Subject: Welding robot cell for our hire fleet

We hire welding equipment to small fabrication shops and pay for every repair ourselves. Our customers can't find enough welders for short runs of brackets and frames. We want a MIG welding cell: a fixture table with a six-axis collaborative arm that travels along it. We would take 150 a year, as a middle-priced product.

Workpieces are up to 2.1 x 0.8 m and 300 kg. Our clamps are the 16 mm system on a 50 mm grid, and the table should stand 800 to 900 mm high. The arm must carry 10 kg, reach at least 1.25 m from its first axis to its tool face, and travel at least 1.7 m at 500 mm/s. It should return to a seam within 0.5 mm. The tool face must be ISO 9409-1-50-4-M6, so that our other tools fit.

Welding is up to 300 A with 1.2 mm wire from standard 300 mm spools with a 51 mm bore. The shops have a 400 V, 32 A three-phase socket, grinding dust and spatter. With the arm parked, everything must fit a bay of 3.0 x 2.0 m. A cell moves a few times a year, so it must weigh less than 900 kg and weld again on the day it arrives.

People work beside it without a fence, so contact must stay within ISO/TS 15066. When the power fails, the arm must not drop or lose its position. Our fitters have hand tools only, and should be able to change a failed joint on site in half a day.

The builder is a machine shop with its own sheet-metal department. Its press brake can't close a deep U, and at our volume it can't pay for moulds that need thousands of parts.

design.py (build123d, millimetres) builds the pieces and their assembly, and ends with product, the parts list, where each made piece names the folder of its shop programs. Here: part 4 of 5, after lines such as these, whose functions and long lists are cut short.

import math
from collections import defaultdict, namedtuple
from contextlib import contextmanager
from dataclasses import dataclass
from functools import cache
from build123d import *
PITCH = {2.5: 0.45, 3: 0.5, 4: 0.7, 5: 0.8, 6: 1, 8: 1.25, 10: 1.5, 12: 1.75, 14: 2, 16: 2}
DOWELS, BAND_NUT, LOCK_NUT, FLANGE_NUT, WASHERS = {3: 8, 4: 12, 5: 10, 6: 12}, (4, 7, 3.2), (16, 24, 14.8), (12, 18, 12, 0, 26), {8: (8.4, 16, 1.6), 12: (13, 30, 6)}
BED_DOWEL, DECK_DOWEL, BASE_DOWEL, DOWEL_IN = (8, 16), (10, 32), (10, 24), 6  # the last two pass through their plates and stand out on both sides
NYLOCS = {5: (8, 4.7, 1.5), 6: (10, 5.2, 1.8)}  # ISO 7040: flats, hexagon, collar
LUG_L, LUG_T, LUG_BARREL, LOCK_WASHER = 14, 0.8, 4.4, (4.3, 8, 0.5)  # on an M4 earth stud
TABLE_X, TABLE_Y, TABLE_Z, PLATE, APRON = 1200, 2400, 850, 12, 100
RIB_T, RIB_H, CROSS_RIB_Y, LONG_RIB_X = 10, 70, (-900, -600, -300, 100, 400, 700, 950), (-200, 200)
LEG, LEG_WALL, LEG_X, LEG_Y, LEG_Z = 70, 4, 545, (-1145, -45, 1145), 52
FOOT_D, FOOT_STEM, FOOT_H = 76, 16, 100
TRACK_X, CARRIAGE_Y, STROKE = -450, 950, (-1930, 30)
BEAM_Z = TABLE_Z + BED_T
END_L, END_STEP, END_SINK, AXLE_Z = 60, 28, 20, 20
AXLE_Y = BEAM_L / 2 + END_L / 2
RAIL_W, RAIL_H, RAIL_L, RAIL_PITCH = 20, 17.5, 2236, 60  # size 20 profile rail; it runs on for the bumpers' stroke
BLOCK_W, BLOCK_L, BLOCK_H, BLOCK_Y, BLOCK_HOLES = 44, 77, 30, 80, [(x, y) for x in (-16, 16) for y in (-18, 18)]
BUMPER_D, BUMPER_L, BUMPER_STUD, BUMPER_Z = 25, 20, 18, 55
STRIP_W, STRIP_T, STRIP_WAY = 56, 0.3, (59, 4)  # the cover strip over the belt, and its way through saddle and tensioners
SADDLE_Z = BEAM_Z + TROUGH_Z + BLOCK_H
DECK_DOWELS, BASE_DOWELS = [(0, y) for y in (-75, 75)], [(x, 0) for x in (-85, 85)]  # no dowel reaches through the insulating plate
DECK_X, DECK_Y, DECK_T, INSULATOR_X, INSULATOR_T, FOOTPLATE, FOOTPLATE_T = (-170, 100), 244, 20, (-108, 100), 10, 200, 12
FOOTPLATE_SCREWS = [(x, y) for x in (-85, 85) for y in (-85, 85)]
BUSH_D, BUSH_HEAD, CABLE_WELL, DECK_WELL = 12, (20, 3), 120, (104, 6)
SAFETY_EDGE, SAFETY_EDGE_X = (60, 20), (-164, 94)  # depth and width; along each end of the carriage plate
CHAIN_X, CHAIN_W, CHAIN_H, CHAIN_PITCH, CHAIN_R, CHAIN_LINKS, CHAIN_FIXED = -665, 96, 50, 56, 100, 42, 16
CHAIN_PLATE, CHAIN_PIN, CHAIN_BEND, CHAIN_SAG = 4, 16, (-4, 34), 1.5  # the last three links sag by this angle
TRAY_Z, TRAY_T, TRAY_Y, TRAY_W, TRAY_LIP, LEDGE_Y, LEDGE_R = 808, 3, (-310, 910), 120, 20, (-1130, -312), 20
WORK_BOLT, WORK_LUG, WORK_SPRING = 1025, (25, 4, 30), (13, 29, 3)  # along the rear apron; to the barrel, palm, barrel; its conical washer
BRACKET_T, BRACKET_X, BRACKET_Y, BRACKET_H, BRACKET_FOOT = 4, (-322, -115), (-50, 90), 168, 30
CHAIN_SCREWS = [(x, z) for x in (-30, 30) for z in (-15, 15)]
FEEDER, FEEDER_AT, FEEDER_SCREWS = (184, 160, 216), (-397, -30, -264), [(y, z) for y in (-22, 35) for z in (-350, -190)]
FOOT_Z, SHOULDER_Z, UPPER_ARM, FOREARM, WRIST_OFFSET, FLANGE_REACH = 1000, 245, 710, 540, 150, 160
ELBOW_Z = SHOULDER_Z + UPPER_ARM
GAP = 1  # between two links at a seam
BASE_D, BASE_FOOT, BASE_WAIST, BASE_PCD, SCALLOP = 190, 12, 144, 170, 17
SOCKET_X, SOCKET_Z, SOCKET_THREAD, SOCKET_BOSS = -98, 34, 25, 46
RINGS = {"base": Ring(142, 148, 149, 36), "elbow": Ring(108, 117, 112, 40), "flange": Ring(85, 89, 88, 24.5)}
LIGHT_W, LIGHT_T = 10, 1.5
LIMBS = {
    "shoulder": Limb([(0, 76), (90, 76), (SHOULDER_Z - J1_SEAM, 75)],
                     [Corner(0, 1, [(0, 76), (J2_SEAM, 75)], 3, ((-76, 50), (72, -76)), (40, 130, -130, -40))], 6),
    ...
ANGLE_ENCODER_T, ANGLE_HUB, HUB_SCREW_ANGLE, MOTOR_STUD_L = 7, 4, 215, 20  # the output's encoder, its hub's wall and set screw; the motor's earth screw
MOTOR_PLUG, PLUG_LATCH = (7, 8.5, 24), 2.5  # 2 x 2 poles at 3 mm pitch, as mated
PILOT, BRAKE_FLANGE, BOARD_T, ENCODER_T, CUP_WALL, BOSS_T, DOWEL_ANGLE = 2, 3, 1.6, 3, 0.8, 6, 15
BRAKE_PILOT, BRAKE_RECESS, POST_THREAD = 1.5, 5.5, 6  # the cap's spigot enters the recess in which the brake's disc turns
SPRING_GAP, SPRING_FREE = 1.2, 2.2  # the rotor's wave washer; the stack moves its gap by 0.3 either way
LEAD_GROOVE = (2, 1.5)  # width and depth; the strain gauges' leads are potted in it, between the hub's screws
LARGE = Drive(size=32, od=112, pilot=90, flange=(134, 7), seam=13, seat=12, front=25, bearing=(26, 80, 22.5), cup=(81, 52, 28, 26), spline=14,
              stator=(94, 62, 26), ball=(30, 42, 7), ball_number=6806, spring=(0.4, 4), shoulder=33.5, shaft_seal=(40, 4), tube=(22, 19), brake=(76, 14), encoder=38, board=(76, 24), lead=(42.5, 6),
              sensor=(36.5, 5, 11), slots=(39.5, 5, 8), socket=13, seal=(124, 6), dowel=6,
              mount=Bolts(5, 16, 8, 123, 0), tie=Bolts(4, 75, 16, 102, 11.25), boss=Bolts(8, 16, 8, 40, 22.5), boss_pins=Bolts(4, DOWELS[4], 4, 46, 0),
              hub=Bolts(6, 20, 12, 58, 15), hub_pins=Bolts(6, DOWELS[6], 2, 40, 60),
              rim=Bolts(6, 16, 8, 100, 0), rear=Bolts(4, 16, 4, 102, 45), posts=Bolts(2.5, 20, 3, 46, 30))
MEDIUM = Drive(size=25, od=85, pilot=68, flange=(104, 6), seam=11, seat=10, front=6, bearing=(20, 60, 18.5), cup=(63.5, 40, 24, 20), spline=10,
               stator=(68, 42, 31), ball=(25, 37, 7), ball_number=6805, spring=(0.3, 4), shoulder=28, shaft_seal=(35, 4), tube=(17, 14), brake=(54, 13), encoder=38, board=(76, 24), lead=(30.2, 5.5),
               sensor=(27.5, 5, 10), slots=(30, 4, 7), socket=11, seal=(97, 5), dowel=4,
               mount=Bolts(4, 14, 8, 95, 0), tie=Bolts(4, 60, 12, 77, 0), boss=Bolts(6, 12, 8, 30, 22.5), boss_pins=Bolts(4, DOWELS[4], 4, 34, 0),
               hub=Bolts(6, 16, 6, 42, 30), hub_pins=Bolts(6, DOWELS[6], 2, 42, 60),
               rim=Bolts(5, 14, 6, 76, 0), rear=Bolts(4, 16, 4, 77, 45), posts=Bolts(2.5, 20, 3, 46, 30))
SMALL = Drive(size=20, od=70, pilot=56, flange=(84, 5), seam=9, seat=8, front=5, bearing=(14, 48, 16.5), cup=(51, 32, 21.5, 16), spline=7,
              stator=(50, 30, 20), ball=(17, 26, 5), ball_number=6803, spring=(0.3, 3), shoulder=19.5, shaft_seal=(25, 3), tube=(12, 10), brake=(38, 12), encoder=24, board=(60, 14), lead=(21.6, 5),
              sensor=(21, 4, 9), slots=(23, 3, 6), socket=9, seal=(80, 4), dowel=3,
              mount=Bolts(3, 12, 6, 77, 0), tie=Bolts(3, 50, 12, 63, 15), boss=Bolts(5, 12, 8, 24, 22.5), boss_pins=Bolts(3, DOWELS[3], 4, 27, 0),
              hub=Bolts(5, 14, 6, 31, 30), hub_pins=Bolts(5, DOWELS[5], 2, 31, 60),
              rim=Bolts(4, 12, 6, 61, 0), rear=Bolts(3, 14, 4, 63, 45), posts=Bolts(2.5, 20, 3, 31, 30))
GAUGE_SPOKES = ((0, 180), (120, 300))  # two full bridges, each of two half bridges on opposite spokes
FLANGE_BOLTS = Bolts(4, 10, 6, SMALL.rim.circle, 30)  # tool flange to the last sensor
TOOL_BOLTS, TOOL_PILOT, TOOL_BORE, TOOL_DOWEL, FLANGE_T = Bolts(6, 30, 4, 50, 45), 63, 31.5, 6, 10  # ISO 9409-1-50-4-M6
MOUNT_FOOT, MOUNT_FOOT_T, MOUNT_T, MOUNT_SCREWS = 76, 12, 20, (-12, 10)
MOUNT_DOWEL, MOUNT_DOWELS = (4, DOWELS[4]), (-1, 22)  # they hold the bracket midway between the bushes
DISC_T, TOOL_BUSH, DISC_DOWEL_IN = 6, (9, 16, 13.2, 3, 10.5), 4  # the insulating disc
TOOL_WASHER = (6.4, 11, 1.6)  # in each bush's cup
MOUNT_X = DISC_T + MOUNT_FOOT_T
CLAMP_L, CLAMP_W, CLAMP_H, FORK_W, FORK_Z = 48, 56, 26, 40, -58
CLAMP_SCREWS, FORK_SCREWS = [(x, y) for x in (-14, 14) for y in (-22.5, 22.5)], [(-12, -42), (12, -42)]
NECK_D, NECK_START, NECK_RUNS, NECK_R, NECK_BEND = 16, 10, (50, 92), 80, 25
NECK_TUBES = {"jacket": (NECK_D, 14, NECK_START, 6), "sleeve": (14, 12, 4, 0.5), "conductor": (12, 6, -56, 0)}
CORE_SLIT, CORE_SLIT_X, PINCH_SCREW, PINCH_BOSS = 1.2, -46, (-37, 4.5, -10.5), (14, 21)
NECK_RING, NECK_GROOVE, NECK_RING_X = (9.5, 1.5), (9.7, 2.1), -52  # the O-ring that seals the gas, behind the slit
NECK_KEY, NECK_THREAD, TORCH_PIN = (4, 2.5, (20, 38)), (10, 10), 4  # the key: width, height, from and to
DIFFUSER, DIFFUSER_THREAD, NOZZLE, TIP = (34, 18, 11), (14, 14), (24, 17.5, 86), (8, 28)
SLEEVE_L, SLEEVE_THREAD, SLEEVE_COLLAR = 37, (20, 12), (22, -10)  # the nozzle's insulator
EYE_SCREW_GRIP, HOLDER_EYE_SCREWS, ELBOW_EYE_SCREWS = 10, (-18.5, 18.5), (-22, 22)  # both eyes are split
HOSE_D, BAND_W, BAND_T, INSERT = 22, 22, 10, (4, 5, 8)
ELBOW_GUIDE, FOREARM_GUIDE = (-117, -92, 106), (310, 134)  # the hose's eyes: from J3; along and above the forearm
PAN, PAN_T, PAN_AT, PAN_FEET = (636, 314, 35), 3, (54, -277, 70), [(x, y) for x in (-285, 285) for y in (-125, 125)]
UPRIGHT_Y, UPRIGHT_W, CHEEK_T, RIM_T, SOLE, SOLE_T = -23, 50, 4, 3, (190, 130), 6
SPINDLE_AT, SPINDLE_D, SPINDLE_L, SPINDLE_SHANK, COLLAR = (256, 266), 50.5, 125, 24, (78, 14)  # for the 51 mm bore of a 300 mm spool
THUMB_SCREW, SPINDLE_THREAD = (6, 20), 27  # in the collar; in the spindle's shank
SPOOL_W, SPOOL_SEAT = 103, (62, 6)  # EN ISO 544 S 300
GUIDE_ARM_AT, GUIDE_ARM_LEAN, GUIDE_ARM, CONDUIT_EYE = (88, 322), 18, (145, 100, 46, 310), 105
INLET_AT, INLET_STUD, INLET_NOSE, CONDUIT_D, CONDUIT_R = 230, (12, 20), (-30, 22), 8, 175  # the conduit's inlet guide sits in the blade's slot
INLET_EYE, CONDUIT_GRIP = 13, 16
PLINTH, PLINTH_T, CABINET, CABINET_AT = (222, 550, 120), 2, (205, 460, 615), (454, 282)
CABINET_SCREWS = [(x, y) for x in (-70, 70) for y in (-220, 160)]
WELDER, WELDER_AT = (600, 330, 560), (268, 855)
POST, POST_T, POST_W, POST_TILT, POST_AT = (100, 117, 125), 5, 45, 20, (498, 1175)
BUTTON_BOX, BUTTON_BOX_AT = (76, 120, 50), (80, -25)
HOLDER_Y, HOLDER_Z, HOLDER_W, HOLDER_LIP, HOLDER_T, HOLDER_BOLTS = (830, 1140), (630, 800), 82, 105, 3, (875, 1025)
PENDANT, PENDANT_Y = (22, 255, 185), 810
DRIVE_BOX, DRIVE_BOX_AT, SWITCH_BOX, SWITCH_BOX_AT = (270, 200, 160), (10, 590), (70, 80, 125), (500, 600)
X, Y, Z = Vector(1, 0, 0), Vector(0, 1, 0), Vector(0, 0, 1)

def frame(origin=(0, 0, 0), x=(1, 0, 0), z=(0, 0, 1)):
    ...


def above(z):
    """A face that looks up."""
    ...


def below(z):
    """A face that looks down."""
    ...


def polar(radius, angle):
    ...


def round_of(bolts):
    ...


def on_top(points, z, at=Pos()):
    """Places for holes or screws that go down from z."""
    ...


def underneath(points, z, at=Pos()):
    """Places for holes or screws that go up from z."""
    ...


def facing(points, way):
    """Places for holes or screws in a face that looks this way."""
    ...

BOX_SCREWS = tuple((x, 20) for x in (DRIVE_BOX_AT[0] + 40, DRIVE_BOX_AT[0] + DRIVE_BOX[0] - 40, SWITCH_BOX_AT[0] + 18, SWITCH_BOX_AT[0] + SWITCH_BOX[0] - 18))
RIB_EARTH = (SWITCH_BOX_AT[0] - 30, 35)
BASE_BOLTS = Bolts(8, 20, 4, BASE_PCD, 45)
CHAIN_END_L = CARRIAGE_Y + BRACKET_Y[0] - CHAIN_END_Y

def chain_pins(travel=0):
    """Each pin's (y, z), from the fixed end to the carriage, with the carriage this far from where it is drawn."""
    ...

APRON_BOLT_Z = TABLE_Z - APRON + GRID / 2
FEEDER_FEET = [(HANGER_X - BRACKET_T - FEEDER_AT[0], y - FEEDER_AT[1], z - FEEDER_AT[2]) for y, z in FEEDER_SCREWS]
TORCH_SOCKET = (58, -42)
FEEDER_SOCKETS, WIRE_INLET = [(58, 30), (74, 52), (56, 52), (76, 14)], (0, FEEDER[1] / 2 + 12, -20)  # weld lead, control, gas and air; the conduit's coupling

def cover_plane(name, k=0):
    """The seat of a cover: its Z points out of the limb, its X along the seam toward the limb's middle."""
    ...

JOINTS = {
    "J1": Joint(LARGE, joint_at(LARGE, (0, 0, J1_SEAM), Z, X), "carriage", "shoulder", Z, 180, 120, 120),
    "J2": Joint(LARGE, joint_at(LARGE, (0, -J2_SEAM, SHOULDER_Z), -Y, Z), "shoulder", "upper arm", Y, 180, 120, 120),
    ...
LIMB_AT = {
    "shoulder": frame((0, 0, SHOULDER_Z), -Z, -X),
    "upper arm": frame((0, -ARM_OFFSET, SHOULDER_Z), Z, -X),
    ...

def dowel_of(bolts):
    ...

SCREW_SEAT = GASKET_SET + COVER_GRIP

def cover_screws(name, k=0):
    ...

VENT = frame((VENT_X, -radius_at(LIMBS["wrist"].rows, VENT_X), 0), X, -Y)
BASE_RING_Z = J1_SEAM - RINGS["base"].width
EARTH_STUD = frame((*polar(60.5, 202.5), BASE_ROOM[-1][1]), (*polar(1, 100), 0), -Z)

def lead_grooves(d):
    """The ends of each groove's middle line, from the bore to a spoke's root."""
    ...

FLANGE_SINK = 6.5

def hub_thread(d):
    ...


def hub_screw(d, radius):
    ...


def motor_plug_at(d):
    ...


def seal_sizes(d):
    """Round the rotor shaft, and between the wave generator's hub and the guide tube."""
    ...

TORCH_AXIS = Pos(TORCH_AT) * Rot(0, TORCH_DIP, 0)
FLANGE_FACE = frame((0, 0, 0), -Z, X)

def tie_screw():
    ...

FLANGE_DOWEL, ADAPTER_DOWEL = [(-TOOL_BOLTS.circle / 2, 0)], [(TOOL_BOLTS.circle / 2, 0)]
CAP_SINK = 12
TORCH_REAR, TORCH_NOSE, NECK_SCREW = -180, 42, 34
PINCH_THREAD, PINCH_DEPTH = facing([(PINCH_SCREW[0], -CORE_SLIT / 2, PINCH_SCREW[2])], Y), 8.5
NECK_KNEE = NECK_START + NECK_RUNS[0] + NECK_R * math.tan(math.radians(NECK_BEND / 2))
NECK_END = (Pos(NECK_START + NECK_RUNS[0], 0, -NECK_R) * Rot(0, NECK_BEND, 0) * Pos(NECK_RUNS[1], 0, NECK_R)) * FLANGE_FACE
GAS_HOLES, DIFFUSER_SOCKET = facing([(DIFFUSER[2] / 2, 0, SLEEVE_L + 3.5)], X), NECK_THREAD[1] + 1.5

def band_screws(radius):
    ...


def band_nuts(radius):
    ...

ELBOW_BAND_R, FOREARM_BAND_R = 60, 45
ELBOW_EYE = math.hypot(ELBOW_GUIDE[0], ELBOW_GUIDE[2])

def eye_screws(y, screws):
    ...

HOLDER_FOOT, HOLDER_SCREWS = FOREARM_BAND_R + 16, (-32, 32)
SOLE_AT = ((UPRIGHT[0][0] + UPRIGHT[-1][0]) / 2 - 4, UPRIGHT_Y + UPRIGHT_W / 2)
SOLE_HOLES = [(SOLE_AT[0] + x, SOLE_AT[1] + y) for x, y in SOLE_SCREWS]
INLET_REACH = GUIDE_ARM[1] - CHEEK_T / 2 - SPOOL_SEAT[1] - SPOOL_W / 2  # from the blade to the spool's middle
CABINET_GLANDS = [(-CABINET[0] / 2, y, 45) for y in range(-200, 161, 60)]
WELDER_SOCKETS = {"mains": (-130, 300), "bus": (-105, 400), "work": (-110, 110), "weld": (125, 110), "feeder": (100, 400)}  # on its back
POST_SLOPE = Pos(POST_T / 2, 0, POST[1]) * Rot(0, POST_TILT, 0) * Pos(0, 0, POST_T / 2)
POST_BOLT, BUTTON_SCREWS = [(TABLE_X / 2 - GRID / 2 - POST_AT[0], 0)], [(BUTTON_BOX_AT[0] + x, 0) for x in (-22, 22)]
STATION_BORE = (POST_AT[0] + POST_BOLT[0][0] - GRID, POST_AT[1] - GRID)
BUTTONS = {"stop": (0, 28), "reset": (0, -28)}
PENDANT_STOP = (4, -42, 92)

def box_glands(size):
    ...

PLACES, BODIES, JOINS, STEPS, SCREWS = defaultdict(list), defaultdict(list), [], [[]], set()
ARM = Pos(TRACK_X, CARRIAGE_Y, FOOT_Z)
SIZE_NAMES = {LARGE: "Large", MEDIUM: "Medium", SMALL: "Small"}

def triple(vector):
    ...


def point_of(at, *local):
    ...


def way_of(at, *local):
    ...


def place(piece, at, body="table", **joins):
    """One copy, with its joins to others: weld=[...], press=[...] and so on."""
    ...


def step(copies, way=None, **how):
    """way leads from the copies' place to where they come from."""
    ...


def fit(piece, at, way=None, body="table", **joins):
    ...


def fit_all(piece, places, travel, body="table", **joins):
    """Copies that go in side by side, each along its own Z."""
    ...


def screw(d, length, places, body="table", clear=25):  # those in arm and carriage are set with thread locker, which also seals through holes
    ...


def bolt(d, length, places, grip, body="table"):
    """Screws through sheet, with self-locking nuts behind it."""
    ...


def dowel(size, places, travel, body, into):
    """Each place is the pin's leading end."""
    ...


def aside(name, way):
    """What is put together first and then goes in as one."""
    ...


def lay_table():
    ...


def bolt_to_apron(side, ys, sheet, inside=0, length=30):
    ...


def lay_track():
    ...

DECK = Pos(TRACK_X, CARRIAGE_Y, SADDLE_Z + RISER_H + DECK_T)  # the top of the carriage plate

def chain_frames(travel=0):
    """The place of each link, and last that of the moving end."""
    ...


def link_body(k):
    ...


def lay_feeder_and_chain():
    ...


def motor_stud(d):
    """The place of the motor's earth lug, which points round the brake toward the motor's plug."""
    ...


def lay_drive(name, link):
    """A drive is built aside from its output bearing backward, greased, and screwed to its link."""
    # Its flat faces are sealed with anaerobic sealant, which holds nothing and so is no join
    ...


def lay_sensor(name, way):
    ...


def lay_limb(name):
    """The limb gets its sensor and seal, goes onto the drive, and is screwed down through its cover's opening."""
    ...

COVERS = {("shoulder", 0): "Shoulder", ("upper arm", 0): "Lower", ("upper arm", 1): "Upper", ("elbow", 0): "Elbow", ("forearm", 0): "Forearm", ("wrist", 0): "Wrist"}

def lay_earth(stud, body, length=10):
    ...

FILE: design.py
def lay_arm():
    base = fit("Base", ARM, body="carriage")
    lay_earth(ARM * EARTH_STUD, "carriage")
    with aside("base plate", -30 * Z):
        plate = fit("Base plate", ARM * above(-FOOTPLATE_T), body="carriage")
        dowel(BASE_DOWEL, on_top(BASE_DOWELS, -FOOTPLATE_T - DOWEL_IN, ARM), 30, "carriage", plate)
    screw(8, 20, on_top(round_of(BASE_BOLTS), BASE_FOOT, ARM), "carriage", 110)
    fit("Base socket", ARM * frame((SOCKET_X, 0, SOCKET_Z), Y, -X), -30 * X, "carriage")
    fit("Base ring", ARM * above(BASE_RING_Z), 50 * Z, "carriage", glue=[base])
    link = base
    for name, joint in JOINTS.items():
        at = ARM * joint.at
        if joint.on == "elbow":
            fit("Elbow ring", at * above(SMALL.seam - RINGS["elbow"].width), 50 * X, "elbow", glue=[link])
        lay_drive(name, link)
        link = lay_limb(name) if joint.moves in LIMBS else None
    fit_all("Set screw M5x6", [ARM * LIMB_AT["wrist"] * VENT], 15, "wrist")
    d, pin = SMALL, DOWELS[SMALL.dowel]
    lay_sensor("J6", 20)
    screw(d.hub.d, d.hub.length, on_top(round_of(d.hub), d.top - d.hub.d - 0.5, at), "tool")
    with aside("tool flange", 50 * X):
        flange = fit("Tool flange", at, body="tool")
        dowel((TOOL_DOWEL, DOWELS[TOOL_DOWEL]), on_top(FLANGE_DOWEL, d.top + FLANGE_T + DISC_DOWEL_IN - DOWELS[TOOL_DOWEL], at), 20, "tool", flange)  # the anvil bears on the flange's bare back
        dowel((d.dowel, pin), underneath(dowel_of(d.rim), d.top + pin / 2, at), 40, "tool", flange)
        fit("Small lip seal", at * above(d.seam + GAP), -20 * X, "tool", press=[flange])
        fit("Flange ring", at * above(d.seam + GAP), -35 * X, "tool", glue=[flange])
    screw(FLANGE_BOLTS.d, FLANGE_BOLTS.length, on_top(round_of(FLANGE_BOLTS), d.top + FLANGE_T - FLANGE_SINK, at), "tool")
    for (limb, k), name in COVERS.items():
        at = ARM * LIMB_AT[limb]
        seat = at * cover_plane(limb, k).location
        fit(f"{name} gasket", seat, way_of(seat, 0, 0, 60), limb)
        cover = fit(f"{name} cover", at, way_of(seat, 0, 0, 60), limb)
        screw(3, 10, on_top(cover_screws(limb, k), SCREW_SEAT, seat), limb, 50)
        if limb == "shoulder":
            fit("Status light", at, way_of(at, -20, -10, 0), limb, glue=[cover])


def mount_arm():
    """The arm is built and wired on its base plate, through whose well J1's plugs are reached, and then set onto the carriage."""
    with aside("arm", 40 * Z):
        lay_arm()
    fit_all("Insulating bush", on_top(FOOTPLATE_SCREWS, 0, ARM), 30, "carriage")
    fit_all("Washer M8", on_top(FOOTPLATE_SCREWS, BUSH_HEAD[1], ARM), 10, "carriage")
    screw(8, 40, on_top(FOOTPLATE_SCREWS, BUSH_HEAD[1] + WASHERS[8][2], ARM), "carriage")


TORCH = ARM * Pos(FOREARM + FLANGE_REACH, -WRIST_OFFSET, ELBOW_Z)
ELBOW_BAND = ARM * frame((0, ELBOW_GUIDE[1], ELBOW_Z), Vector(ELBOW_GUIDE[0], 0, ELBOW_GUIDE[2]).cross(Y), Y)
FOREARM_BAND = ARM * frame((FOREARM_GUIDE[0], 0, ELBOW_Z), Y, X)

def lay_torch():
    face, axis, pin = TORCH * FLANGE_FACE, TORCH * TORCH_AXIS, (TOOL_DOWEL, DOWELS[TOOL_DOWEL])
    up, spout, foot = way_of(axis, 0, 0, 60), axis * NECK_END, face * above(DISC_T)
    fit("Insulating disc", face, 20 * X, "tool")
    with aside("torch bracket", 30 * X):
        adapter = fit("Torch adapter", foot, body="tool")
        dowel(pin, underneath(ADAPTER_DOWEL, pin[1] - DISC_DOWEL_IN, foot), 20, "tool", adapter)
        with aside("dowelled bracket", 30 * X):
            bracket = fit("Torch bracket", TORCH, body="tool")
            dowel(MOUNT_DOWEL, [TORCH * at for at in facing([(MOUNT_X + MOUNT_DOWEL[1] / 2, 0, z) for z in MOUNT_DOWELS], -X)], 20, "tool", bracket)
            screw(5, 12, [TORCH * at for at in tie_screw()], "tool")
        screw(8, 20, underneath([(-z, 0) for z in MOUNT_SCREWS], 8.5, foot), "tool")
    fit_all("Tool bush", on_top(round_of(TOOL_BOLTS), MOUNT_X, face), 30, "tool")
    fit_all("Washer M6", on_top(round_of(TOOL_BOLTS), MOUNT_X + TOOL_BUSH[3], face), 15, "tool")
    screw(TOOL_BOLTS.d, TOOL_BOLTS.length, on_top(round_of(TOOL_BOLTS), MOUNT_X + TOOL_BUSH[3] + TOOL_WASHER[2], face), "tool")  # they clamp laminate, and are tightened to 3 N m
    with aside("torch clamp", up):
        clamp = fit("Torch clamp", axis, body="tool")
        dowel((TORCH_PIN, DOWELS[TORCH_PIN]), [axis * above(0.5 - CLAMP_H)], 30, "tool", clamp)
    screw(6, 40, [axis * at for at in facing([(x, -FORK_W / 2, z) for x, z in FORK_SCREWS], -Y)], "tool")
    step([body := place("Torch body", axis, "tool", clamp=[clamp]), core := place("Torch core", axis, "tool")], up)
    fit("Clamp cap", axis, up, "tool", clamp=[body])
    screw(5, 20, on_top(CLAMP_SCREWS, CLAMP_H - 2 - CAP_SINK, axis), "tool")
    with aside("neck", way_of(axis, 110, 0, 0)):
        step([place(f"Neck {tube}", axis, "tool", clamp=[core] * (tube == "conductor")) for tube in NECK_TUBES])
        fit_all("Neck O-ring", [axis * FLANGE_FACE * below(NECK_RING_X)], 15, "tool")
    screw(5, 12, [axis * at for at in facing([PINCH_SCREW], Y)], "tool")
    fit_all("Set screw M5x6", [axis * at for at in facing([(NECK_SCREW, NECK_D / 2 + 6, 0)], Y)], 15, "tool")
    fit_all("Diffuser", [spout], 25, "tool")
    fit_all("Contact tip", [spout * above(sum(DIFFUSER[:2]))], 20, "tool")
    fit_all("Nozzle sleeve", [spout], 100, "tool")
    fit_all("Nozzle", [spout], 100, "tool")


def close_eye(name, holder, at, eye, screws, limb):
    """The torch cable is laid into the open eye, and the cap is screwed over it."""
    fit_all("Insert", [at * hole for hole in eye_screws(eye, screws)], 20, limb, press=[holder])
    fit(f"{name} cap", at, way_of(at, 0, 30, 0), limb)
    screw(4, 16, [at * hole for hole in eye_screws(eye + EYE_SCREW_GRIP, screws)], limb)


def lay_hose_guides():
    for name, band, at, radius, limb in (("Elbow guide", "Elbow band", ELBOW_BAND, ELBOW_BAND_R, "upper arm"), ("Forearm saddle", "Forearm band", FOREARM_BAND, FOREARM_BAND_R, "forearm")):
        half, link = at * Rot(0, 0, 180), [f"{limb.capitalize()}-1"]
        with aside(name.lower(), way_of(at, 0, 80, 0)):
            guide = fit(name, at, body=limb, clamp=link)
            fit_all("Nut M4", [at * trap for trap in band_nuts(radius)], 40, limb)
            if limb == "forearm":
                fit_all("Insert", [at * hole for hole in facing([(x, HOLDER_FOOT, 0) for x in HOLDER_SCREWS], Y)], 40, limb, press=[guide])  # melted in
        fit(band, half, way_of(half, 0, 80, 0), limb, clamp=link)
        screw(4, 20, [half * hole for hole in facing(band_screws(radius), Y)], limb, 90)
    holder = fit("Hose holder", FOREARM_BAND, 30 * Z, "forearm")
    screw(4, 16, [FOREARM_BAND * at for at in facing([(x, HOLDER_FOOT + 8, 0) for x in HOLDER_SCREWS], Y)], "forearm")
    close_eye("Hose holder", holder, FOREARM_BAND, FOREARM_GUIDE[1], HOLDER_EYE_SCREWS, "forearm")
    close_eye("Elbow guide", "Elbow guide-1", ELBOW_BAND, ELBOW_EYE, ELBOW_EYE_SCREWS, "upper arm")


def upright(y):
    return Pos(PAN_AT) * frame((0, UPRIGHT_Y + y, SOLE_T), X, -Y)


CONDUIT_ARM = upright(0) * Pos(GUIDE_ARM_AT) * Rot(0, 0, -GUIDE_ARM_LEAN)
INLET = CONDUIT_ARM * Pos(-14 - GUIDE_ARM[2] / 2, -INLET_AT) * Rot(0, 0, GUIDE_ARM_LEAN) * below(GUIDE_ARM[1] - CHEEK_T / 2)  # level with the spool's underside


def lay_spool_stand():
    pan, spindle = Pos(PAN_AT), upright(0) * Pos(SPINDLE_AT)
    with aside("spool stand", 700 * X):
        fit("Stand pan", pan)
        fit_all("Stand foot", underneath(PAN_FEET, -PAN_T, pan), 30)
        fit_all("Nyloc M6", on_top(PAN_FEET, 0, pan), 20)
        with aside("upright", 30 * Z):
            sole = fit("Stand sole", pan * Pos(SOLE_AT))
            rear = fit("Stand cheek", upright(UPRIGHT_W), 30 * Z, weld=[sole])
            rims = [fit(name, upright(UPRIGHT_W - CHEEK_T), -50 * Y, weld=[rear]) for name in ("Front rim", "Rear rim")]
            front = fit("Stand cheek", upright(CHEEK_T), -30 * Y, weld=[sole, *rims])
            fit("Conduit arm", CONDUIT_ARM, -30 * Y, weld=[front])
        bolt(6, 20, on_top(SOLE_HOLES, SOLE_T, pan), SOLE_T + PAN_T)
        step([place("Inlet guide", INLET), place("Inlet eye", INLET)], way_of(INLET, 0, 0, 25))
        fit_all("Flange nut", [INLET * below(-CHEEK_T)], 25)
        fit_all("Spindle", [spindle], 70)
        fit_all("Washer M12", [spindle * below(-UPRIGHT_W)], 15)
        screw(12, 30, [spindle * below(-UPRIGHT_W - WASHERS[12][2])])
        collar = spindle * above(SPOOL_SEAT[1] + SPOOL_W) * Rot(0, 0, -35)  # it is set against the spool, and so gives it its drag
        fit_all("Spool collar", [collar], 40)
        fit_all("Thumb screw", [collar * at for at in facing([(0, SPINDLE_D / 2 + THUMB_SCREW[1], COLLAR[1] / 2)], Y)], 25)


CABINET_FOOT, WELDER_FOOT, POST_FOOT = Pos(*CABINET_AT, PLINTH[2]), Pos(WELDER_AT), Pos(*POST_AT, TABLE_Z)
STATION = POST_FOOT * POST_SLOPE * Pos(BUTTON_BOX_AT)
TABLET = Pos(TABLE_X / 2 + HOLDER_W - 2 * HOLDER_T - 1, PENDANT_Y, HOLDER_Z[0] + HOLDER_T)
BOX_Y = CROSS_RIB_Y[-1] - RIB_T / 2
WORK_STUD = frame((PLATE - TABLE_X / 2, WORK_BOLT, APRON_BOLT_Z), Y, X)
TABLE_STUD = frame((RIB_EARTH[0], BOX_Y, TABLE_Z - PLATE - RIB_H + RIB_EARTH[1]), -Z, -Y)


def lay_equipment():
    with aside("pendant holder", 30 * X):
        holder = fit("Pendant holder", Pos(TABLE_X / 2, 0))
        fit("Holder lip", frame((TABLE_X / 2 + HOLDER_W - HOLDER_T, HOLDER_Y[0], HOLDER_Z[0] + HOLDER_T), Y, X), 30 * X, weld=[holder])
    bolt_to_apron(1, HOLDER_BOLTS, HOLDER_T)
    fit("Work lug", WORK_STUD, 40 * X)  # on a seat that is ground bright and greased with contact paste
    fit_all("Washer M12", [WORK_STUD * below(-PLATE)], 20)  # it bridges the fixture bore
    fit_all("Conical washer", [WORK_STUD * below(-PLATE - WASHERS[12][2])], 20)
    bolt_to_apron(-1, [WORK_BOLT], WASHERS[12][2] + WORK_SPRING[2], WORK_LUG[1], 40)
    lay_earth(TABLE_STUD, "table")
    fit("Grommet", Pos(*STATION_BORE, TABLE_Z), 25 * Z)
    for name, (x, z), holes in (("Track amplifier", DRIVE_BOX_AT, BOX_SCREWS[:2]), ("Main switch", SWITCH_BOX_AT, BOX_SCREWS[2:])):
        fit(name, Pos(x, BOX_Y, z), -100 * Z)
        screw(8, 12, facing([(x, BOX_Y - 4, TABLE_Z - PLATE - RIB_H + z) for x, z in holes], -Y), clear=200)
    fit("Switch knob", frame((SWITCH_BOX_AT[0] + SWITCH_BOX[0] / 2, BOX_Y - SWITCH_BOX[1], SWITCH_BOX_AT[1] + 45), X, -Y), -30 * Y)
    with aside("cabinet", 320 * X):
        fit("Plinth", CABINET_FOOT)
        fit("Control cabinet", CABINET_FOOT, 30 * Z)
        screw(6, 12, underneath(CABINET_SCREWS, -PLINTH_T, CABINET_FOOT))
    with aside("power source", 700 * X):
        fit("Welder case", WELDER_FOOT)
        fit("Welder panel", WELDER_FOOT, 100 * X)
        for level in (above(0), below(WELDER[2])):
            fit_all("Welder guard", [WELDER_FOOT * level * Rot(0, 0, turned) * Pos(WELDER[0] / 2, 0) for turned in (0, 180)], -60)
    lay_spool_stand()
    fit("Button post", POST_FOOT, 30 * Z)
    screw(12, 30, on_top(POST_BOLT, POST_T, POST_FOOT), clear=5)
    step([place("Flange nut", at) for at in underneath(POST_BOLT, -PLATE, POST_FOOT)], path=[[0, 0, -25], [-130, -60, 0], [0, 0, -80]])
    with aside("stop station", way_of(STATION, 0, 0, 30)):
        fit("Button box", STATION)
        for name, at in BUTTONS.items():
            fit_all(f"{name.capitalize()} button", on_top([at], BUTTON_BOX[2], STATION), 30)
    screw(5, 12, underneath(BUTTON_SCREWS, -POST_T, POST_FOOT * POST_SLOPE), clear=10)
    with aside("pendant", -420 * Y):
        fit("Tablet", TABLET, rests=[holder])
        fit("Pendant grip", TABLET, -30 * Y)
        fit_all("Pendant stop", [TABLET * at for at in facing([PENDANT_STOP], X)], 30)


def lay_out():
    lay_table()
    lay_track()
    mount_arm()
    lay_torch()
    lay_hose_guides()
    lay_feeder_and_chain()
    lay_equipment()


# ================================================================ what each piece is made of, or bought as
STEEL, SHEET, ALU, CAST = "structural steel S355", "mild steel S235", "aluminium 6061-T6", "aluminium A356"
# Such tables are nitrided against spatter; this one is oiled
TABLE_GREY, BLACK, WHITE, GREEN, RED = "#555557 steel", "#161616 paint", "#e2e2e2 paint", "#1fa83c paint", "#cf1626 paint"
MADE = [
    (STEEL, TABLE_GREY, ["Table top", "Long apron", "Short apron", "Cross rib", "Tapped cross rib", "Long rib", "Leg seat"]),
    (SHEET, BLACK, ["Leg tube", "Leg head", "Leg cap", "Chain tray", "Chain ledge", "Pulley guard", "Stand pan", "Stand sole",
                    "Stand cheek", "Front rim", "Rear rim", "Conduit arm", "Plinth", "Pendant holder", "Holder lip"]),
    (STEEL, BLACK, ["Feeder bracket", "Bracket leg", "Feeder hanger", "Button post"]),
    (SHEET, "zinc steel", ["Base plate"]),
    ("aluminium 6063-T6", "aluminium", ["Track beam", "Track cover", "Toe clamp"]),
    (ALU, "aluminium", ["Track plate", "Drive end block", "Left end block", "Right end block", "Saddle", "Carriage plate", "Torch clamp", "Clamp cap",
                        "Large board carrier", "Small board carrier", "Spool collar", *(f"{size} {part}" for size in SIZE_NAMES.values() for part in ("gear housing", "motor housing", "motor cap"))]),
    (ALU, "#77726f paint", ["Torch bracket"]),
    (ALU, "#303032 paint", ["Torch adapter"]),
    (ALU, "#1e1e20 aluminium", ["Belt tensioner", "Strip bar"]),
    (ALU, GREEN, ["Base ring", "Elbow ring", "Flange ring"]),
    ("steel C45", "steel", ["Drive shaft", "Idler shaft", *(f"{size} {part}" for size in SIZE_NAMES.values() for part in ("rotor shaft", "guide tube"))]),
    ("alloy steel 42CrMo4", "steel", ["Tool flange"]),
    ("aluminium 7075-T6", "aluminium", [f"{size} torque sensor" for size in (*SIZE_NAMES.values(), "Flange")]),
    ("phenolic laminate", "#2a2420 plastic", ["Insulating plate", "Insulating bush", "Tool bush"]),
    ("phenolic laminate", "#dcdad2 paint", ["Insulating disc"]),
    (CAST, "#58585a paint", ["Base"]),
    (CAST, WHITE, [name.capitalize() for name in LIMBS]),
    ("PA12", WHITE, [*(f"{name} cover" for name in COVERS.values()), "Hose holder", "Hose holder cap"]),
    ("PA12", "black plastic", ["Elbow guide", "Elbow guide cap", "Elbow band", "Forearm saddle", "Forearm band", "Cable bush"]),
    ("foam", "#b4b4b4 rubber", [f"{name} gasket" for name in COVERS.values()]),
    ("FR4", "green", ["Large joint board", "Small joint board"]),
    ("brass C360", "brass", ["Diffuser"]),
    ("copper", "copper", ["Nozzle"]),
    ("acetal (POM)", "black plastic", ["Spindle"]),
]
# rated: what the motor gives all day through its gear at 70 %, which is within the gear's limit for average torque; peak: within the gear's limit for starts and stops
Rating = namedtuple("Rating", "rated peak watts brake coil grams")  # grams: stator, rotor, brake, wave generator, flexspline, circular spline, bearing rings, output encoder
RATINGS = {LARGE: Rating(280, 459, 850, 4, 9, (700, 190, 420, 260, 150, 480, 720, 730, 20)), MEDIUM: Rating(140, 204, 650, 2.4, 7, (440, 120, 220, 130, 80, 200, 360, 350, 20)),
           SMALL: Rating(52, 107, 240, 0.8, 4, (160, 40, 110, 60, 45, 100, 220, 210, 12))}


def threads(places, d, depth, male=False, pitch=None):
    return [{"male": male, "d": d, "pitch": pitch or PITCH[d], "from": triple(at.position), "to": triple(point_of(at, 0, 0, -depth))} for at in places]


def bought(name, material, finish, grams=None, tapped=None):
    return {"bought": name, "material": material, "finish": finish, **({"grams": grams} if grams else {}), **({"threads": tapped} if tapped else {})}


def drive_parts(d, size):
    rating, ratio = RATINGS[d], next(j.ratio for j in JOINTS.values() if j.drive is d)
    stator, rotor, brake, generator, flexspline, spline, outer, inner, case = rating.grams
    motor, gear = f"frameless servo motor {d.stator[0]} mm, 200 V {rating.watts} W", f"strain wave gear set, size {d.size}, {ratio}:1"
    roller, holding = f"crossed roller bearing {d.bearing[0]} x {d.od} x {d.bearing[2]}", f"spring-applied brake 24 V {rating.coil} W, {rating.brake} N m"
    angle = f"hollow-shaft absolute encoder 3.3 V, 17 bit SSI, {d.tube[0]} mm bore, with its own ball bearing"
    ball = {"bought": f"BEARING {d.ball_number}"} if d is not LARGE else bought("ball bearing 6806, 30 x 42 x 7", "bearing steel 100Cr6", "steel")
    return {
        f"{size} stator": bought(motor, "copper", "copper", stator),
        f"{size} rotor": bought(motor, "steel", "blackened steel", rotor),
        f"{size} brake": bought(holding, "steel", "blackened steel", brake, threads(underneath(round_of(d.posts), d.brake_rear), d.posts.d, POST_THREAD)),
        f"{size} brake disc": bought(holding, "steel", "steel"),
        f"{size} wave generator": bought(gear, "steel", "steel", generator),
        f"{size} flexspline": bought(gear, "steel", "steel", flexspline),
        f"{size} circular spline": bought(gear, "steel", "blackened steel", spline),
        f"{size} output bearing outer ring": bought(roller, "bearing steel 100Cr6", "steel", outer),
        f"{size} output bearing inner ring": bought(roller, "bearing steel 100Cr6", "steel", inner, threads(underneath(round_of(d.boss), d.front), d.boss.d, d.boss.length - BOSS_T + 1.5)
                                                    + threads(on_top(round_of(d.hub), d.output), d.hub.d, hub_thread(d))),
        f"{size} encoder ring": bought(f"magnetic encoder ring {d.ball[0] - 1} x {d.encoder} x {ENCODER_T}", "steel", "blackened steel"),
        f"{size} output encoder": bought(angle, "aluminium", "blackened steel", case),
        f"{size} output encoder hub": bought(angle, "aluminium", "aluminium", tapped=threads(hub_screw(d, d.tube[0] / 2 + ANGLE_HUB), 3, ANGLE_HUB)),
        **{f"{size} {name}": bought("rotary lip seal {} x {} x {}".format(*sizes), "rubber FKM", "black rubber") for name, sizes in seal_sizes(d).items()},
        f"{size} lead sleeve": bought(f"silicone cable sleeve {d.lead[1] - 1} x {d.lead[1]}", "silicone", "grey rubber"),
        f"{size} wave spring": bought(f"wave spring washer for a {d.ball[1]} mm bearing, {d.spring[1]} waves, {d.spring[0]} thick, {SPRING_FREE} high when free", "spring steel", "blackened steel") | {"flexible": True},
        f"{size} lip seal": bought(f"rotary lip seal {d.od} x {d.seal[0]} x {d.seal[1]}", "rubber NBR", "black rubber"),
        f"Bearing {d.ball_number} inner ring": ball, f"Bearing {d.ball_number} outer ring": ball,
    }


def pieces():
    gearmotor, chain = "right-angle servo gearmotor 200 V 400 W, 10:1 gearbox, with brake and multi-turn absolute encoder", "energy chain 50 x 96, R100"
    welder, station, pendant = "MIG power source 400 V three-phase, 450 A", "stop station 24 V, two channels, with reset", "tablet teach pendant 24 V with stop button"
    switch, neck = "main switch 400 V 40 A, enclosed, with fuses", "insulated swan neck for an air-cooled MIG torch, 25 degrees, keyed"
    torch, inlet = "insulated air-cooled MIG torch body 350 A, with wire brake and teach buttons", "insulated wire inlet guide with a ceramic eye, for 8 mm conduit, M12 stud"
    edge = "self-adhesive safety edge 24 V, {1} x {0}, 40 mm travel, cut to length".format(*SAFETY_EDGE)
    (body, nose, _), (thread, grip) = DIFFUSER, DIFFUSER_THREAD
    table = {name: {"folder": name.lower().replace(" ", "_"), "material": material, "finish": finish} for material, finish, names in MADE for name in names}
    table["Diffuser"]["threads"] = threads([below(0)], NECK_THREAD[0], DIFFUSER_SOCKET, pitch=1) + threads([above(body)], thread, grip, True, 1) + threads([above(body + nose)], 6, 8)
    table["Nozzle"]["threads"] = threads([below(1)], SLEEVE_THREAD[0], SLEEVE_THREAD[1] + 1, pitch=1)
    for d, size in SIZE_NAMES.items():
        table |= drive_parts(d, size)
    return table | {
        **{f"Screw M{d}x{length}": {"bought": f"ISO4762 M{d}x{length}"} for d, length in sorted(SCREWS)},
        **{f"Dowel {d}x{length}": {"bought": f"ISO2338 {d}x{length}"} for d, length in (*DOWELS.items(), BED_DOWEL, DECK_DOWEL, BASE_DOWEL)},
        "Set screw M3x3": {"bought": "ISO4026 M3x3"},
        "Set screw M5x6": {"bought": "ISO4026 M5x6"},
        "Set screw M6x12": {"bought": "ISO4026 M6x12"},
        "Thumb screw": bought("knurled thumb screw DIN 464 M6 x 20", "steel", "zinc steel", tapped=threads([above(0)], *THUMB_SCREW, True)),
        "Insert": {"bought": "INSERT M4x8"},
        "Washer M6": bought("small washer ISO 7092 for M6, 6.4 x 11 x 1.6, hardened", "steel", "zinc steel"),
        "Washer M8": {"bought": "ISO7089 M8"},
        "Lock washer": bought("serrated lock washer DIN 6798 A 4.3", "spring steel", "zinc steel"),
        "Earth lug": bought("ring terminal lug M4, 2.5 mm2", "copper", "steel"),
        "Nut M4": {"bought": "ISO4032 M4"},
        **{f"Nyloc M{d}": {"bought": f"ISO7040 M{d}"} for d in NYLOCS},
        "Grommet": bought("cable grommet for a 16 mm hole in 12 mm plate", "rubber EPDM", "black rubber"),
        "Edge grommet": bought("grommet strip for 4 mm sheet, cut to length", "rubber EPDM", "black rubber"),
        "Work lug": bought("angled tubular lug M12, 70 mm2", "copper", "steel"),
        "Lock nut": {"bought": "ISO4032 M16"},
        "Washer M12": bought("heavy washer DIN 7349 for M12, 13 x 30 x 6, hardened", "steel", "zinc steel"),
        "Conical washer": bought("conical spring washer DIN 6796 for M12, 13 x 29 x 3", "spring steel", "blackened steel"),  # it is drawn flat, as tightened
        "Neck O-ring": {"bought": "ORING {}x{}".format(*NECK_RING), "material": "rubber FKM"},
        "Bearing 6001 inner ring": {"bought": "BEARING 6001"},
        "Bearing 6001 outer ring": {"bought": "BEARING 6001"},
        "Flange nut": bought("flange nut DIN 6923 M12", "steel", "zinc steel", tapped=threads([above(FLANGE_NUT[2])], 12, FLANGE_NUT[2])),
        "Levelling foot": bought("levelling foot 76 mm, M16", "steel", "chrome", 480, threads([above(FOOT_H)], FOOT_STEM, FOOT_H - 28, True)),
        "Rail": bought(f"profile rail, size 20, {RAIL_L} long", "bearing steel 100Cr6", "steel", 4940),
        "Ball block": bought("ball block for a size 20 profile rail, with scrapers, greased for life", "bearing steel 100Cr6", "steel", 300, threads(on_top(BLOCK_HOLES, BLOCK_H), 5, 6)),
        "Key": bought("parallel key DIN 6885 A 4 x 4 x 25", "steel C45", "steel"),
        "Pulley": bought("timing pulley AT5, 22 teeth, 25 wide", ALU, "aluminium"),
        "Belt": bought("toothed belt 25 AT5, steel cords", "TPU", "black rubber", 390),
        "Belt clamp": bought("clamping plate for a 25 AT5 belt", ALU, "aluminium"),
        "Cover strip": bought(f"blackened stainless cover strip {STRIP_W} x {STRIP_T} for linear axes, cut to length", "stainless spring steel 301", "blackened steel"),
        "Safety edge": bought(edge, "rubber EPDM", "black rubber", 160),
        "Long safety edge": bought(edge, "rubber EPDM", "black rubber", 255),
        "Short safety edge": bought(edge, "rubber EPDM", "black rubber", 87),
        "Feeder safety edge": bought(edge, "rubber EPDM", "black rubber", 120),
        "Track gearmotor": bought(gearmotor, "aluminium", BLACK, 3200),
        "Track gearmotor output": bought(gearmotor, "steel", "steel"),
        "Bumper": bought("rubber buffer 25 x 20, M6 x 18 stud", "rubber NR", "black rubber", tapped=threads([above(0)], 6, BUMPER_STUD, True)),
        "Stand foot": bought("rubber buffer foot, M6 x 12 stud", "rubber NR", "black rubber", tapped=threads([above(0)], 6, 12, True)),
        "Chain anchor": bought(chain, "PA6-GF30", "#1c1c1c plastic"),
        "Lidded chain link": bought(chain, "PA6-GF30", "#1c1c1c plastic"),
        "Open chain link": bought(chain, "PA6-GF30", "#1c1c1c plastic"),
        "Chain end": bought(chain, "PA6-GF30", "#1c1c1c plastic", tapped=threads(facing([(x, -CHAIN_END_L, z) for x, z in CHAIN_SCREWS], -Y), 5, 12)),
        "Wire feeder": bought("four-roll wire feeder 40 V 200 W", "aluminium", RED, 6000, threads(facing(FEEDER_FEET, X), 6, 14)),
        "Base socket": bought("keyed robot connector, M25, 250 V 16 A, with its plug", "aluminium", "blackened steel", 180, threads([above(0)], SOCKET_THREAD, 14, True, 1.5)),
        "Motor plug": bought("keyed latching plug and socket, 3 mm pitch, 3 poles and earth, 600 V 12 A, with removable crimp contacts", "PBT-GF30", "black plastic"),
        "Inlet guide": bought(inlet, "PA6-GF30", "black plastic", tapped=threads([above(0)], *INLET_STUD, True)),
        "Inlet eye": bought(inlet, "alumina ceramic", "#d8d4c8 plastic", 16),
        "Strain bridge": bought("foil strain gauge half bridge, 1 kohm", "PET", "#c8862c plastic"),
        "Status light": bought("LED light strip 24 V 1 W", "PC", "#d8f0dc plastic"),
        "Torch body": bought(torch, "PA6-GF30", "#c4c4c6 plastic", 1030, threads(facing([(NECK_SCREW, 15, 0)], Y), 5, 7)),
        "Torch core": bought(torch, "brass", "brass", 270, threads(PINCH_THREAD, 5, PINCH_DEPTH)),
        "Neck jacket": bought(neck, "stainless steel 304", "steel"),
        "Neck sleeve": bought(neck, "PTFE", "white plastic"),
        "Neck conductor": bought(neck, "copper", "copper", tapped=threads([NECK_END * above(NECK_THREAD[1])], *NECK_THREAD, True, 1)),
        "Nozzle sleeve": bought("ceramic nozzle insulator, M14 x 1 to M20 x 1", "alumina ceramic", "#d8d4c8 plastic", 22,
                                threads([above(body)], thread, grip - 2, pitch=1) + threads([above(SLEEVE_THREAD[1])], SLEEVE_THREAD[0], SLEEVE_THREAD[1] - 2.5, True, 1)),
        "Contact tip": bought("contact tip M6, for 1.2 mm wire", "copper", "copper", tapped=threads([above(0)], 6, 7, True)),
        "Control cabinet": bought("robot controller 230 V 2 kW, with six-axis amplifier and stop circuit", "steel", BLACK, 55000, threads(underneath(CABINET_SCREWS, 0), 6, 14)),
        "Welder case": bought(welder, "steel", RED, 62000),
        "Welder panel": bought(welder, "ABS", "#1c1c1c plastic", 3000),
        "Welder guard": bought(welder, "aluminium", "#3a3a3c paint", 750),
        "Track amplifier": bought("axis amplifier 230 V 400 W with safe torque off, enclosed", "steel", BLACK, 6000),
        "Main switch": bought(switch, "PC", "#2a2a2c plastic", 600),
        "Switch knob": bought(switch, "PC", "#d01c24 plastic", 30),
        "Button box": bought(station, "PC", "#d6d6d2 plastic", 250, threads(underneath([(x - BUTTON_BOX_AT[0], -BUTTON_BOX_AT[1]) for x, _ in BUTTON_SCREWS], 0), 5, 12)),
        "Stop button": bought(station, "PC", "#d01c24 plastic", 50),
        "Reset button": bought(station, "PC", "#e8b81c plastic", 30),
        "Tablet": bought(pendant, "PC-ABS", "#202022 plastic", 1200),
        "Pendant grip": bought(pendant, "PC-ABS", "#d0d0d0 plastic", 300),
        "Pendant stop": bought(pendant, "PC", "#d01c24 plastic", 40),
    }


# ================================================================ how it moves
def hinge(name, on, moves, at, axis, **more):
    return {"name": name, "type": "hinge", "on": on, "moves": moves, "at": triple(at), "axis": triple(axis), **more}

def joints():
    pulleys = [hinge(name, "table", name, (TRACK_X, y, BEAM_Z + AXLE_Z), -X) for name, y in (("drive pulley", AXLE_Y), ("idler pulley", -AXLE_Y))]
    arm = [hinge(name, j.on, j.moves, point_of(ARM * j.at, 0, 0, j.drive.output), j.axis, range=[-j.range, j.range]) for name, j in JOINTS.items()]
    rotors = [hinge(f"{name} rotor", j.on, f"{name} rotor", point_of(ARM * j.at, 0, 0, j.drive.web), j.axis) for name, j in JOINTS.items()]
    links = [hinge(link_body(k), link_body(k - 1), link_body(k), at.position, -X, limp=True,
                   range=[round(limit - drawn, 1) for limit in (CHAIN_BEND[0] * (k > CHAIN_FIXED), CHAIN_BEND[1])])  # the first one lies on the tray
             for k, (at, drawn) in enumerate(zip(chain_frames(), chain_bends(0))) if k >= CHAIN_FIXED]
    track = {"name": "track", "type": "slide", "on": "table", "moves": "carriage", "at": [TRACK_X, CARRIAGE_Y, SADDLE_Z], "axis": [0, 1, 0], "range": list(STROKE)}
    return [track, *arm, *rotors, *pulleys, *links]


def chain_bends(travel):
    """How far each link is turned against the one before it."""
    pins = chain_pins(travel)
    headings = [90 - math.degrees(math.atan2(a[0] - b[0], b[1] - a[1])) for a, b in zip(pins, pins[1:])]
    return [b - a for a, b in zip([0, *headings], headings)]


FRAME = 0.05
WELD_RUN = [(0, 0, 0, 0, 0, 0, 0, 0), (1.1, -80, 0, 24, 48, -6, -39, -22), (1.6, -120, 5, 49, 48, 7, -66, -21), (3.6, -850, 5, 49, 48, 7, -66, -21), (4, -920, -3, 50, 48, 0, -69, 1),
            (4.4, -990, -10, 46, 45, -5, -58, 24), (5.2, -1060, -25, 13, 26, 30, -10, 30), (6, -1100, 0, 0, 0, 0, 0, 0)]


def show():
    frames, drawn = [], chain_bends(0)
    for (t0, *start), (t1, *end) in zip(WELD_RUN, WELD_RUN[1:]):
        count = round((t1 - t0) / FRAME)
        for k in range(1, count + 1):
            travel, *angles = (round(a + (b - a) * k / count, 2) for a, b in zip(start, end))
            links = {link_body(n): round(now - was, 3) for n, (now, was) in enumerate(zip(chain_bends(travel), drawn)) if CHAIN_FIXED <= n < CHAIN_LINKS - 3}
            frames.append({"move": {"track": travel, **dict(zip(JOINTS, angles)), **links}, "seconds": FRAME, "steady": True})
    return frames


# ================================================================ cables
# Leads go through the guide tubes with their contacts crimped on and staggered, and get their plugs' housings afterwards.
# They are tied to ribs and brackets, at both ends of the chain and on both sides of each joint; the ties are left out
Station = namedtuple("Station", "body at way")


def bent(corners, radius):
    """A way through corners (body, point), as stations at both ends of each bend."""
    points = [Vector(p) for _, p in corners]
    ways = [(b - a).normalized() for a, b in zip(points, points[1:])]
    stations = [Station(corners[0][0], points[0], ways[0])]
    for (body, _), p, a, b in zip(corners[1:], points[1:], ways, ways[1:]):
        back = radius * math.tan(math.radians(a.get_angle(b)) / 2)
        stations += [Station(body, p - a * back, a), Station(body, p + b * back, b)] if back > 0.5 else [Station(body, p, a)]
    return stations + [Station(corners[-1][0], points[-1], ways[-1])]


def run(body, points, d, radius=None):
    return bent([(body, p) for p in points], radius or 3.05 * d)


def cable(d, stations, finish="black rubber"):
    kept = [s for s, before in zip(stations, [None, *stations]) if not before or (s.at - before.at).length > 0.5]
    return {"d": d, "finish": finish, "through": [[s.body, triple(s.at), triple(s.way)] for s in kept]}


# The harness in the arm. For each joint: the corners on the way to its guide tube, their radius, and the radius of the bundle.
APPROACH = {
    "J1": ([(-66, 0, SOCKET_Z), (-42, 0, -16), (0, 0, -16)], 21, 5.4),
    "J2": ([(0, 0, 182), (0, 44, 213), (0, 44, SHOULDER_Z)], 21, 5.4),
    "J3": ([(0, -203, SHOULDER_Z), (0, -220, ELBOW_Z)], 19.5, 4.6),
    "J4": ([(0, 0, ELBOW_Z)], 20, 2.8),
    "J5": ([(FOREARM - 90, 0, ELBOW_Z), (FOREARM - 20, 39, ELBOW_Z), (FOREARM, 39, ELBOW_Z)], 13.7, 2.8),
    "J6": ([(FOREARM, -WRIST_OFFSET, ELBOW_Z)], 13.7, 2.8),
}
MOTOR_LEADS = {"J1": (5, 60), "J2": (5, 300), "J3": (4.5, 180), "J4": (3.5, 60), "J5": (3.5, 0), "J6": (3.5, 120)}  # diameter, place in the bundle
BUS, BUS_LANE, GAUGE_LEAD, WIRE, EARTH_LEAD, PLUG_H = 3.6, 240, 0.8, 1.2, 1.6, 7
PLUGS = {"bus in": 0, "encoder": 30, "light": 72, "brake": 125, "bus out": 180, "bridge A": 255, "bridge B": 285}  # their angles on the back of a joint board


def plug_at(d, name, aside=0, radius=None):
    """A keyed plug's place, or that of one of its leads."""
    return tuple(point_of(Rot(0, 0, PLUGS[name]), radius or d.board[0] / 2 - 6, aside, 0))[:2]


def harness(lane):
    """One lane of the bundle, joint by joint: the stations up to the guide tube, and those through it."""
    across, legs = Vector(0, *polar(1, lane)), {}
    last = Station("carriage", point_of(ARM, SOCKET_X - 2, 0, SOCKET_Z), X)
    for name, joint in JOINTS.items():
        (corners, radius, bundle), d, at = APPROACH[name], joint.drive, ARM * joint.at
        tube = [Station(joint.moves, point_of(at, 0, 0, z), way_of(at, 0, 0, 1)) for z in (d.front, d.top)]
        middle = bent([(joint.on, p) for p in (last.at, *(point_of(ARM, *p) for p in corners), point_of(at, 0, 0, d.tube_rear))], radius)
        stations = []
        for s in middle[name != "J1":] + tube:
            if (axis := last.way.cross(s.way)).length > 0.01:
                across = across.rotate(Axis((0, 0, 0), axis), last.way.get_angle(s.way))
            stations.append((last := s)._replace(at=s.at + across * bundle))
        legs[name] = stations[:-3], stations[-3:]
    return legs


def branch(name, stations, place, z, d):
    """Leaves the bundle before its last bend, and runs into the back of a drive."""
    joint, stations = JOINTS[name], stations[:-4 if name == "J5" else -2]
    at, (_, p, way) = ARM * joint.at, stations[-1]
    corners = [(*place, (joint.at.inverse() * Pos(APPROACH[name][0][-1])).position.Z)]
    if name == "J5":  # its leads climb beside the bundle, and level off behind their plugs before they turn in
        corners = [(place[0] + x * d, place[1] + y * d, z - 3.3 * d) for x, y in ((-2, 4), (0, 0))]
    return stations + run(joint.on, [p, p + way * 2.2 * d, *(point_of(at, *corner) for corner in (*corners, (*place, z)))], d)[1:]


def drive_leads(name):
    """The short leads of one drive: the stator's three phases, earth, brake, output encoder and the four half bridges."""
    joint = JOINTS[name]
    d, at = joint.drive, ARM * joint.at
    lead = lambda size, points, finish: cable(size, run(joint.on, [point_of(at, *p) for p in points], size), finish)
    socket, plug, back = motor_plug_at(d).position, d.board_rear - PLUG_H, d.board_rear - PLUG_H - 5
    lug = point_of(motor_stud(d), LUG_L, 0, LOCK_WASHER[2] + LUG_BARREL / 2 + 0.1)
    case, rim = plug_at(d, "encoder", 6, d.posts.circle / 2), max(d.board[0] / 2 + 1.8, d.brake[0] / 2 + 4)
    phase = 0.4 * (d.lead[1] - 1)  # three of them fill the sleeve
    found = [*(lead(phase, [(x, d.lead[0] + y, z) for z in (socket.Z, d.motor_end + 1)], "#e07818 rubber") for angle in (90, 210, 330) for x, y in [polar(0.6 * phase, angle)]),
             lead(EARTH_LEAD, [lug, *((*polar(socket.Y, angle), lug.Z) for angle in (135, 112)), (-MOTOR_PLUG[0] / 2, socket.Y, lug.Z)], "green and yellow rubber"),
             lead(WIRE, [(*case, d.tube_rear), (*case, back), (*plug_at(d, "encoder"), back), (*plug_at(d, "encoder"), plug)], "grey rubber")]
    for aside in (-WIRE / 2, WIRE / 2):
        way = [(d.brake[0] / 2, d.brake_rear + 4), (rim, d.brake_rear + 4), (rim, back), (None, back), (None, plug)]
        found.append(lead(WIRE, [(*plug_at(d, "brake", aside, radius), z) for radius, z in way], "red rubber"))
    for bridge, spokes in zip(("bridge A", "bridge B"), GAUGE_SPOKES):
        for angle, aside in zip(spokes, (-WIRE / 2, WIRE / 2)):
            lane, pin = polar(d.tube[1] / 2 - 2 if name == "J6" else 0.7 * GAUGE_LEAD, angle), plug_at(d, bridge, aside)
            groove, face, sunk = math.hypot(*lead_grooves(d)[0][1]), d.top + 0.45, d.top - LEAD_GROOVE[1] + 0.6
            way = [(*polar(radius, angle), z) for radius, z in ((d.slots[0] - 1.3, face), (groove + 0.5, face), (groove - 3, sunk), (groove - 4.5, sunk))] + [(*lane, sunk), (*lane, d.front)]
            found.append(cable(GAUGE_LEAD, bent([(joint.moves, point_of(at, *p)) for p in way]
                                                + [(joint.on, point_of(at, *p)) for p in ((*lane, back), (*pin, back), (*pin, plug))], 3.15 * GAUGE_LEAD), "grey rubber"))
    return found


def arm_cables():
    found, bus, start = [], harness(BUS_LANE), []
    for k, (name, joint) in enumerate(JOINTS.items()):
        d, at, (size, lane) = joint.drive, ARM * joint.at, MOTOR_LEADS[name]
        legs, (x, y, z) = list(harness(lane).values()), point_of(motor_plug_at(d), 0, 0, MOTOR_PLUG[2])
        way_there = [s for leg in legs[:k] for part in leg for s in part] + legs[k][0]
        found.append(cable(size, branch(name, way_there, (x, y), z, size), "#e07818 rubber"))
        plug, bus_out = d.board_rear - PLUG_H, plug_at(d, "bus out")
        found.append(cable(BUS, branch(name, start + bus[name][0], plug_at(d, "bus in"), plug, BUS), "#3060a0 rubber"))
        mouth, turn_z = bus[name][1][0], plug - 3.1 * BUS
        start = run(joint.on, [point_of(at, *bus_out, plug), point_of(at, *bus_out, turn_z), mouth.at + way_of(at, 0, 0, turn_z - d.tube_rear), mouth.at], BUS) + bus[name][1][1:]
        found += drive_leads(name)
    at, light, plug = ARM * JOINTS["J2"].at, ARM * LIMB_AT["shoulder"], LARGE.board_rear - PLUG_H
    for aside in (WIRE / 2, -WIRE / 2):
        lamp = [point_of(at, *plug_at(LARGE, "light", aside), z) for z in (plug, plug - 10)] + [point_of(light, x, 0, aside) for x in (-55, LIGHT_T - LIMBS["shoulder"].rows[0][1])]
        found.append(cable(WIRE, run("shoulder", lamp, WIRE), "red rubber"))
    return found


def earth_wires():
    """From the lugs in the arm's base and on the table to the socket and the main switch."""
    base, table = ([point_of(stud, LUG_L + x, 0, LOCK_WASHER[2] + LUG_BARREL / 2 + 0.1) for x in (0, 9)] for stud in (ARM * EARTH_STUD, TABLE_STUD))
    base += [(base[1].X, base[1].Y, FOOT_Z + SOCKET_Z), point_of(ARM, SOCKET_X - 2, 0, SOCKET_Z)]
    table += [(x, BOX_Y - 15, SWITCH_BOX_AT[1] + 100) for x in (RIB_EARTH[0], SWITCH_BOX_AT[0])]
    return [cable(2.5, run(body, points, 2.5), "green and yellow rubber") for body, points in (("carriage", base), ("table", table))]


def torch_cable():
    axis, eye, socket = TORCH * TORCH_AXIS, FOREARM_GUIDE[1], DECK * Pos(FEEDER_AT) * Pos(*TORCH_SOCKET, FEEDER[2] / 2 + 4)
    return cable(HOSE_D, bent([
        ("tool", point_of(axis, TORCH_REAR, 0, 0)), ("tool", point_of(axis, TORCH_REAR - 280, 25, 0)),
        ("forearm", point_of(FOREARM_BAND, 0, eye, 95)), ("forearm", point_of(FOREARM_BAND, 0, eye, -90)),
        ("upper arm", point_of(ELBOW_BAND, 0, ELBOW_EYE, 88)), ("upper arm", point_of(ELBOW_BAND, 0, ELBOW_EYE, -64)), ("upper arm", point_of(ARM, -122, -125, 250)),
        ("carriage", point_of(socket, 0, 0, 330)), ("carriage", socket.position)], 3.05 * HOSE_D))


def wire_liner():
    """It leads the wire through the torch's body, neck and diffuser to the contact tip."""
    corners = [(TORCH_REAR, 0, 0), (NECK_KNEE, 0, 0), point_of(NECK_END, 0, 0, sum(DIFFUSER[:2]) - 7)]
    return cable(3.5, run("tool", [point_of(TORCH * TORCH_AXIS, *p) for p in corners], 3.5, NECK_R), "steel")


UNDER_RIBS, UNDER_APRON, SUPPLY_Y = TABLE_Z - PLATE - RIB_H - 10, TABLE_Z - APRON - 25, LEG_Y[-1] - 45


def to_cabinet(k):
    x, y, z = point_of(CABINET_FOOT, *CABINET_GLANDS[k])
    return [(x - 60, y, UNDER_RIBS), (x - 60, y, z), (x - 10, y, z)]


def to_welder(socket):
    x, y, z = point_of(WELDER_FOOT, -WELDER[0] / 2, *WELDER_SOCKETS[socket])
    return [(x - 55, y, UNDER_RIBS), (x - 55, y, z), (x, y, z)]


def to_floor(x):
    """Down beside the far front leg, to the shop's supply."""
    return [(x, SUPPLY_Y, UNDER_RIBS), (x, SUPPLY_Y, 0)]


def from_box(at, size, k, out=55):
    """Out of one of a hanging box's glands, and up under the ribs."""
    x, y, z = point_of(Pos(at[0], BOX_Y, at[1]), *box_glands(size)[k])
    return [(x - 14, y, z), (x - out, y, z), (x - out, y, UNDER_RIBS)]


def chain_lane(lane):
    return [Station(link_body(k), point_of(at, lane[0], -CHAIN_PITCH / 2, lane[1]), way_of(at, 0, -1, 0)) for k, at in enumerate(chain_frames())]


def through_chain(d, lane, drop_y, source, end):
    """From its source under the table, round the rear apron, through every link, and on to its end on the carriage."""
    links, x = chain_lane(lane), CHAIN_X + lane[0]
    rise = [(-350, drop_y, UNDER_RIBS), (-500, drop_y, UNDER_APRON), (x, drop_y, UNDER_APRON), (x, drop_y, links[0].at.Z), links[0].at]
    return cable(d, run("table", source[::-1] + rise, d) + links[1:] + run("carriage", [links[-1].at, (x, end[0].Y, links[-1].at.Z), *end], d))


def wire_conduit():
    """PTFE-lined, and in wide sweeps that bend the wire only elastically; it lies on the outside of the chain's loop."""
    links, inlet, coupling = chain_lane((13, -15)), point_of(INLET, INLET_NOSE[0] + CONDUIT_GRIP, 0, INLET_REACH), point_of(DECK * Pos(FEEDER_AT), *WIRE_INLET)
    first, last, rise_y, turn_y = links[0].at, links[-1].at, TRAY_Y[1] + CONDUIT_R - 10, CARRIAGE_Y + BRACKET_Y[1] + CONDUIT_R + 5
    table = [inlet, (-430, inlet.Y, inlet.Z), (-560, rise_y, 470), (CHAIN_X + 32, rise_y, first.Z), first + 45 * Y, first]
    carriage = [last, (last.X, turn_y, last.Z), (coupling.X, turn_y, coupling.Z), coupling]
    return cable(CONDUIT_D, run("table", table, CONDUIT_D, CONDUIT_R) + links[1:] + run("carriage", carriage, CONDUIT_D, CONDUIT_R))
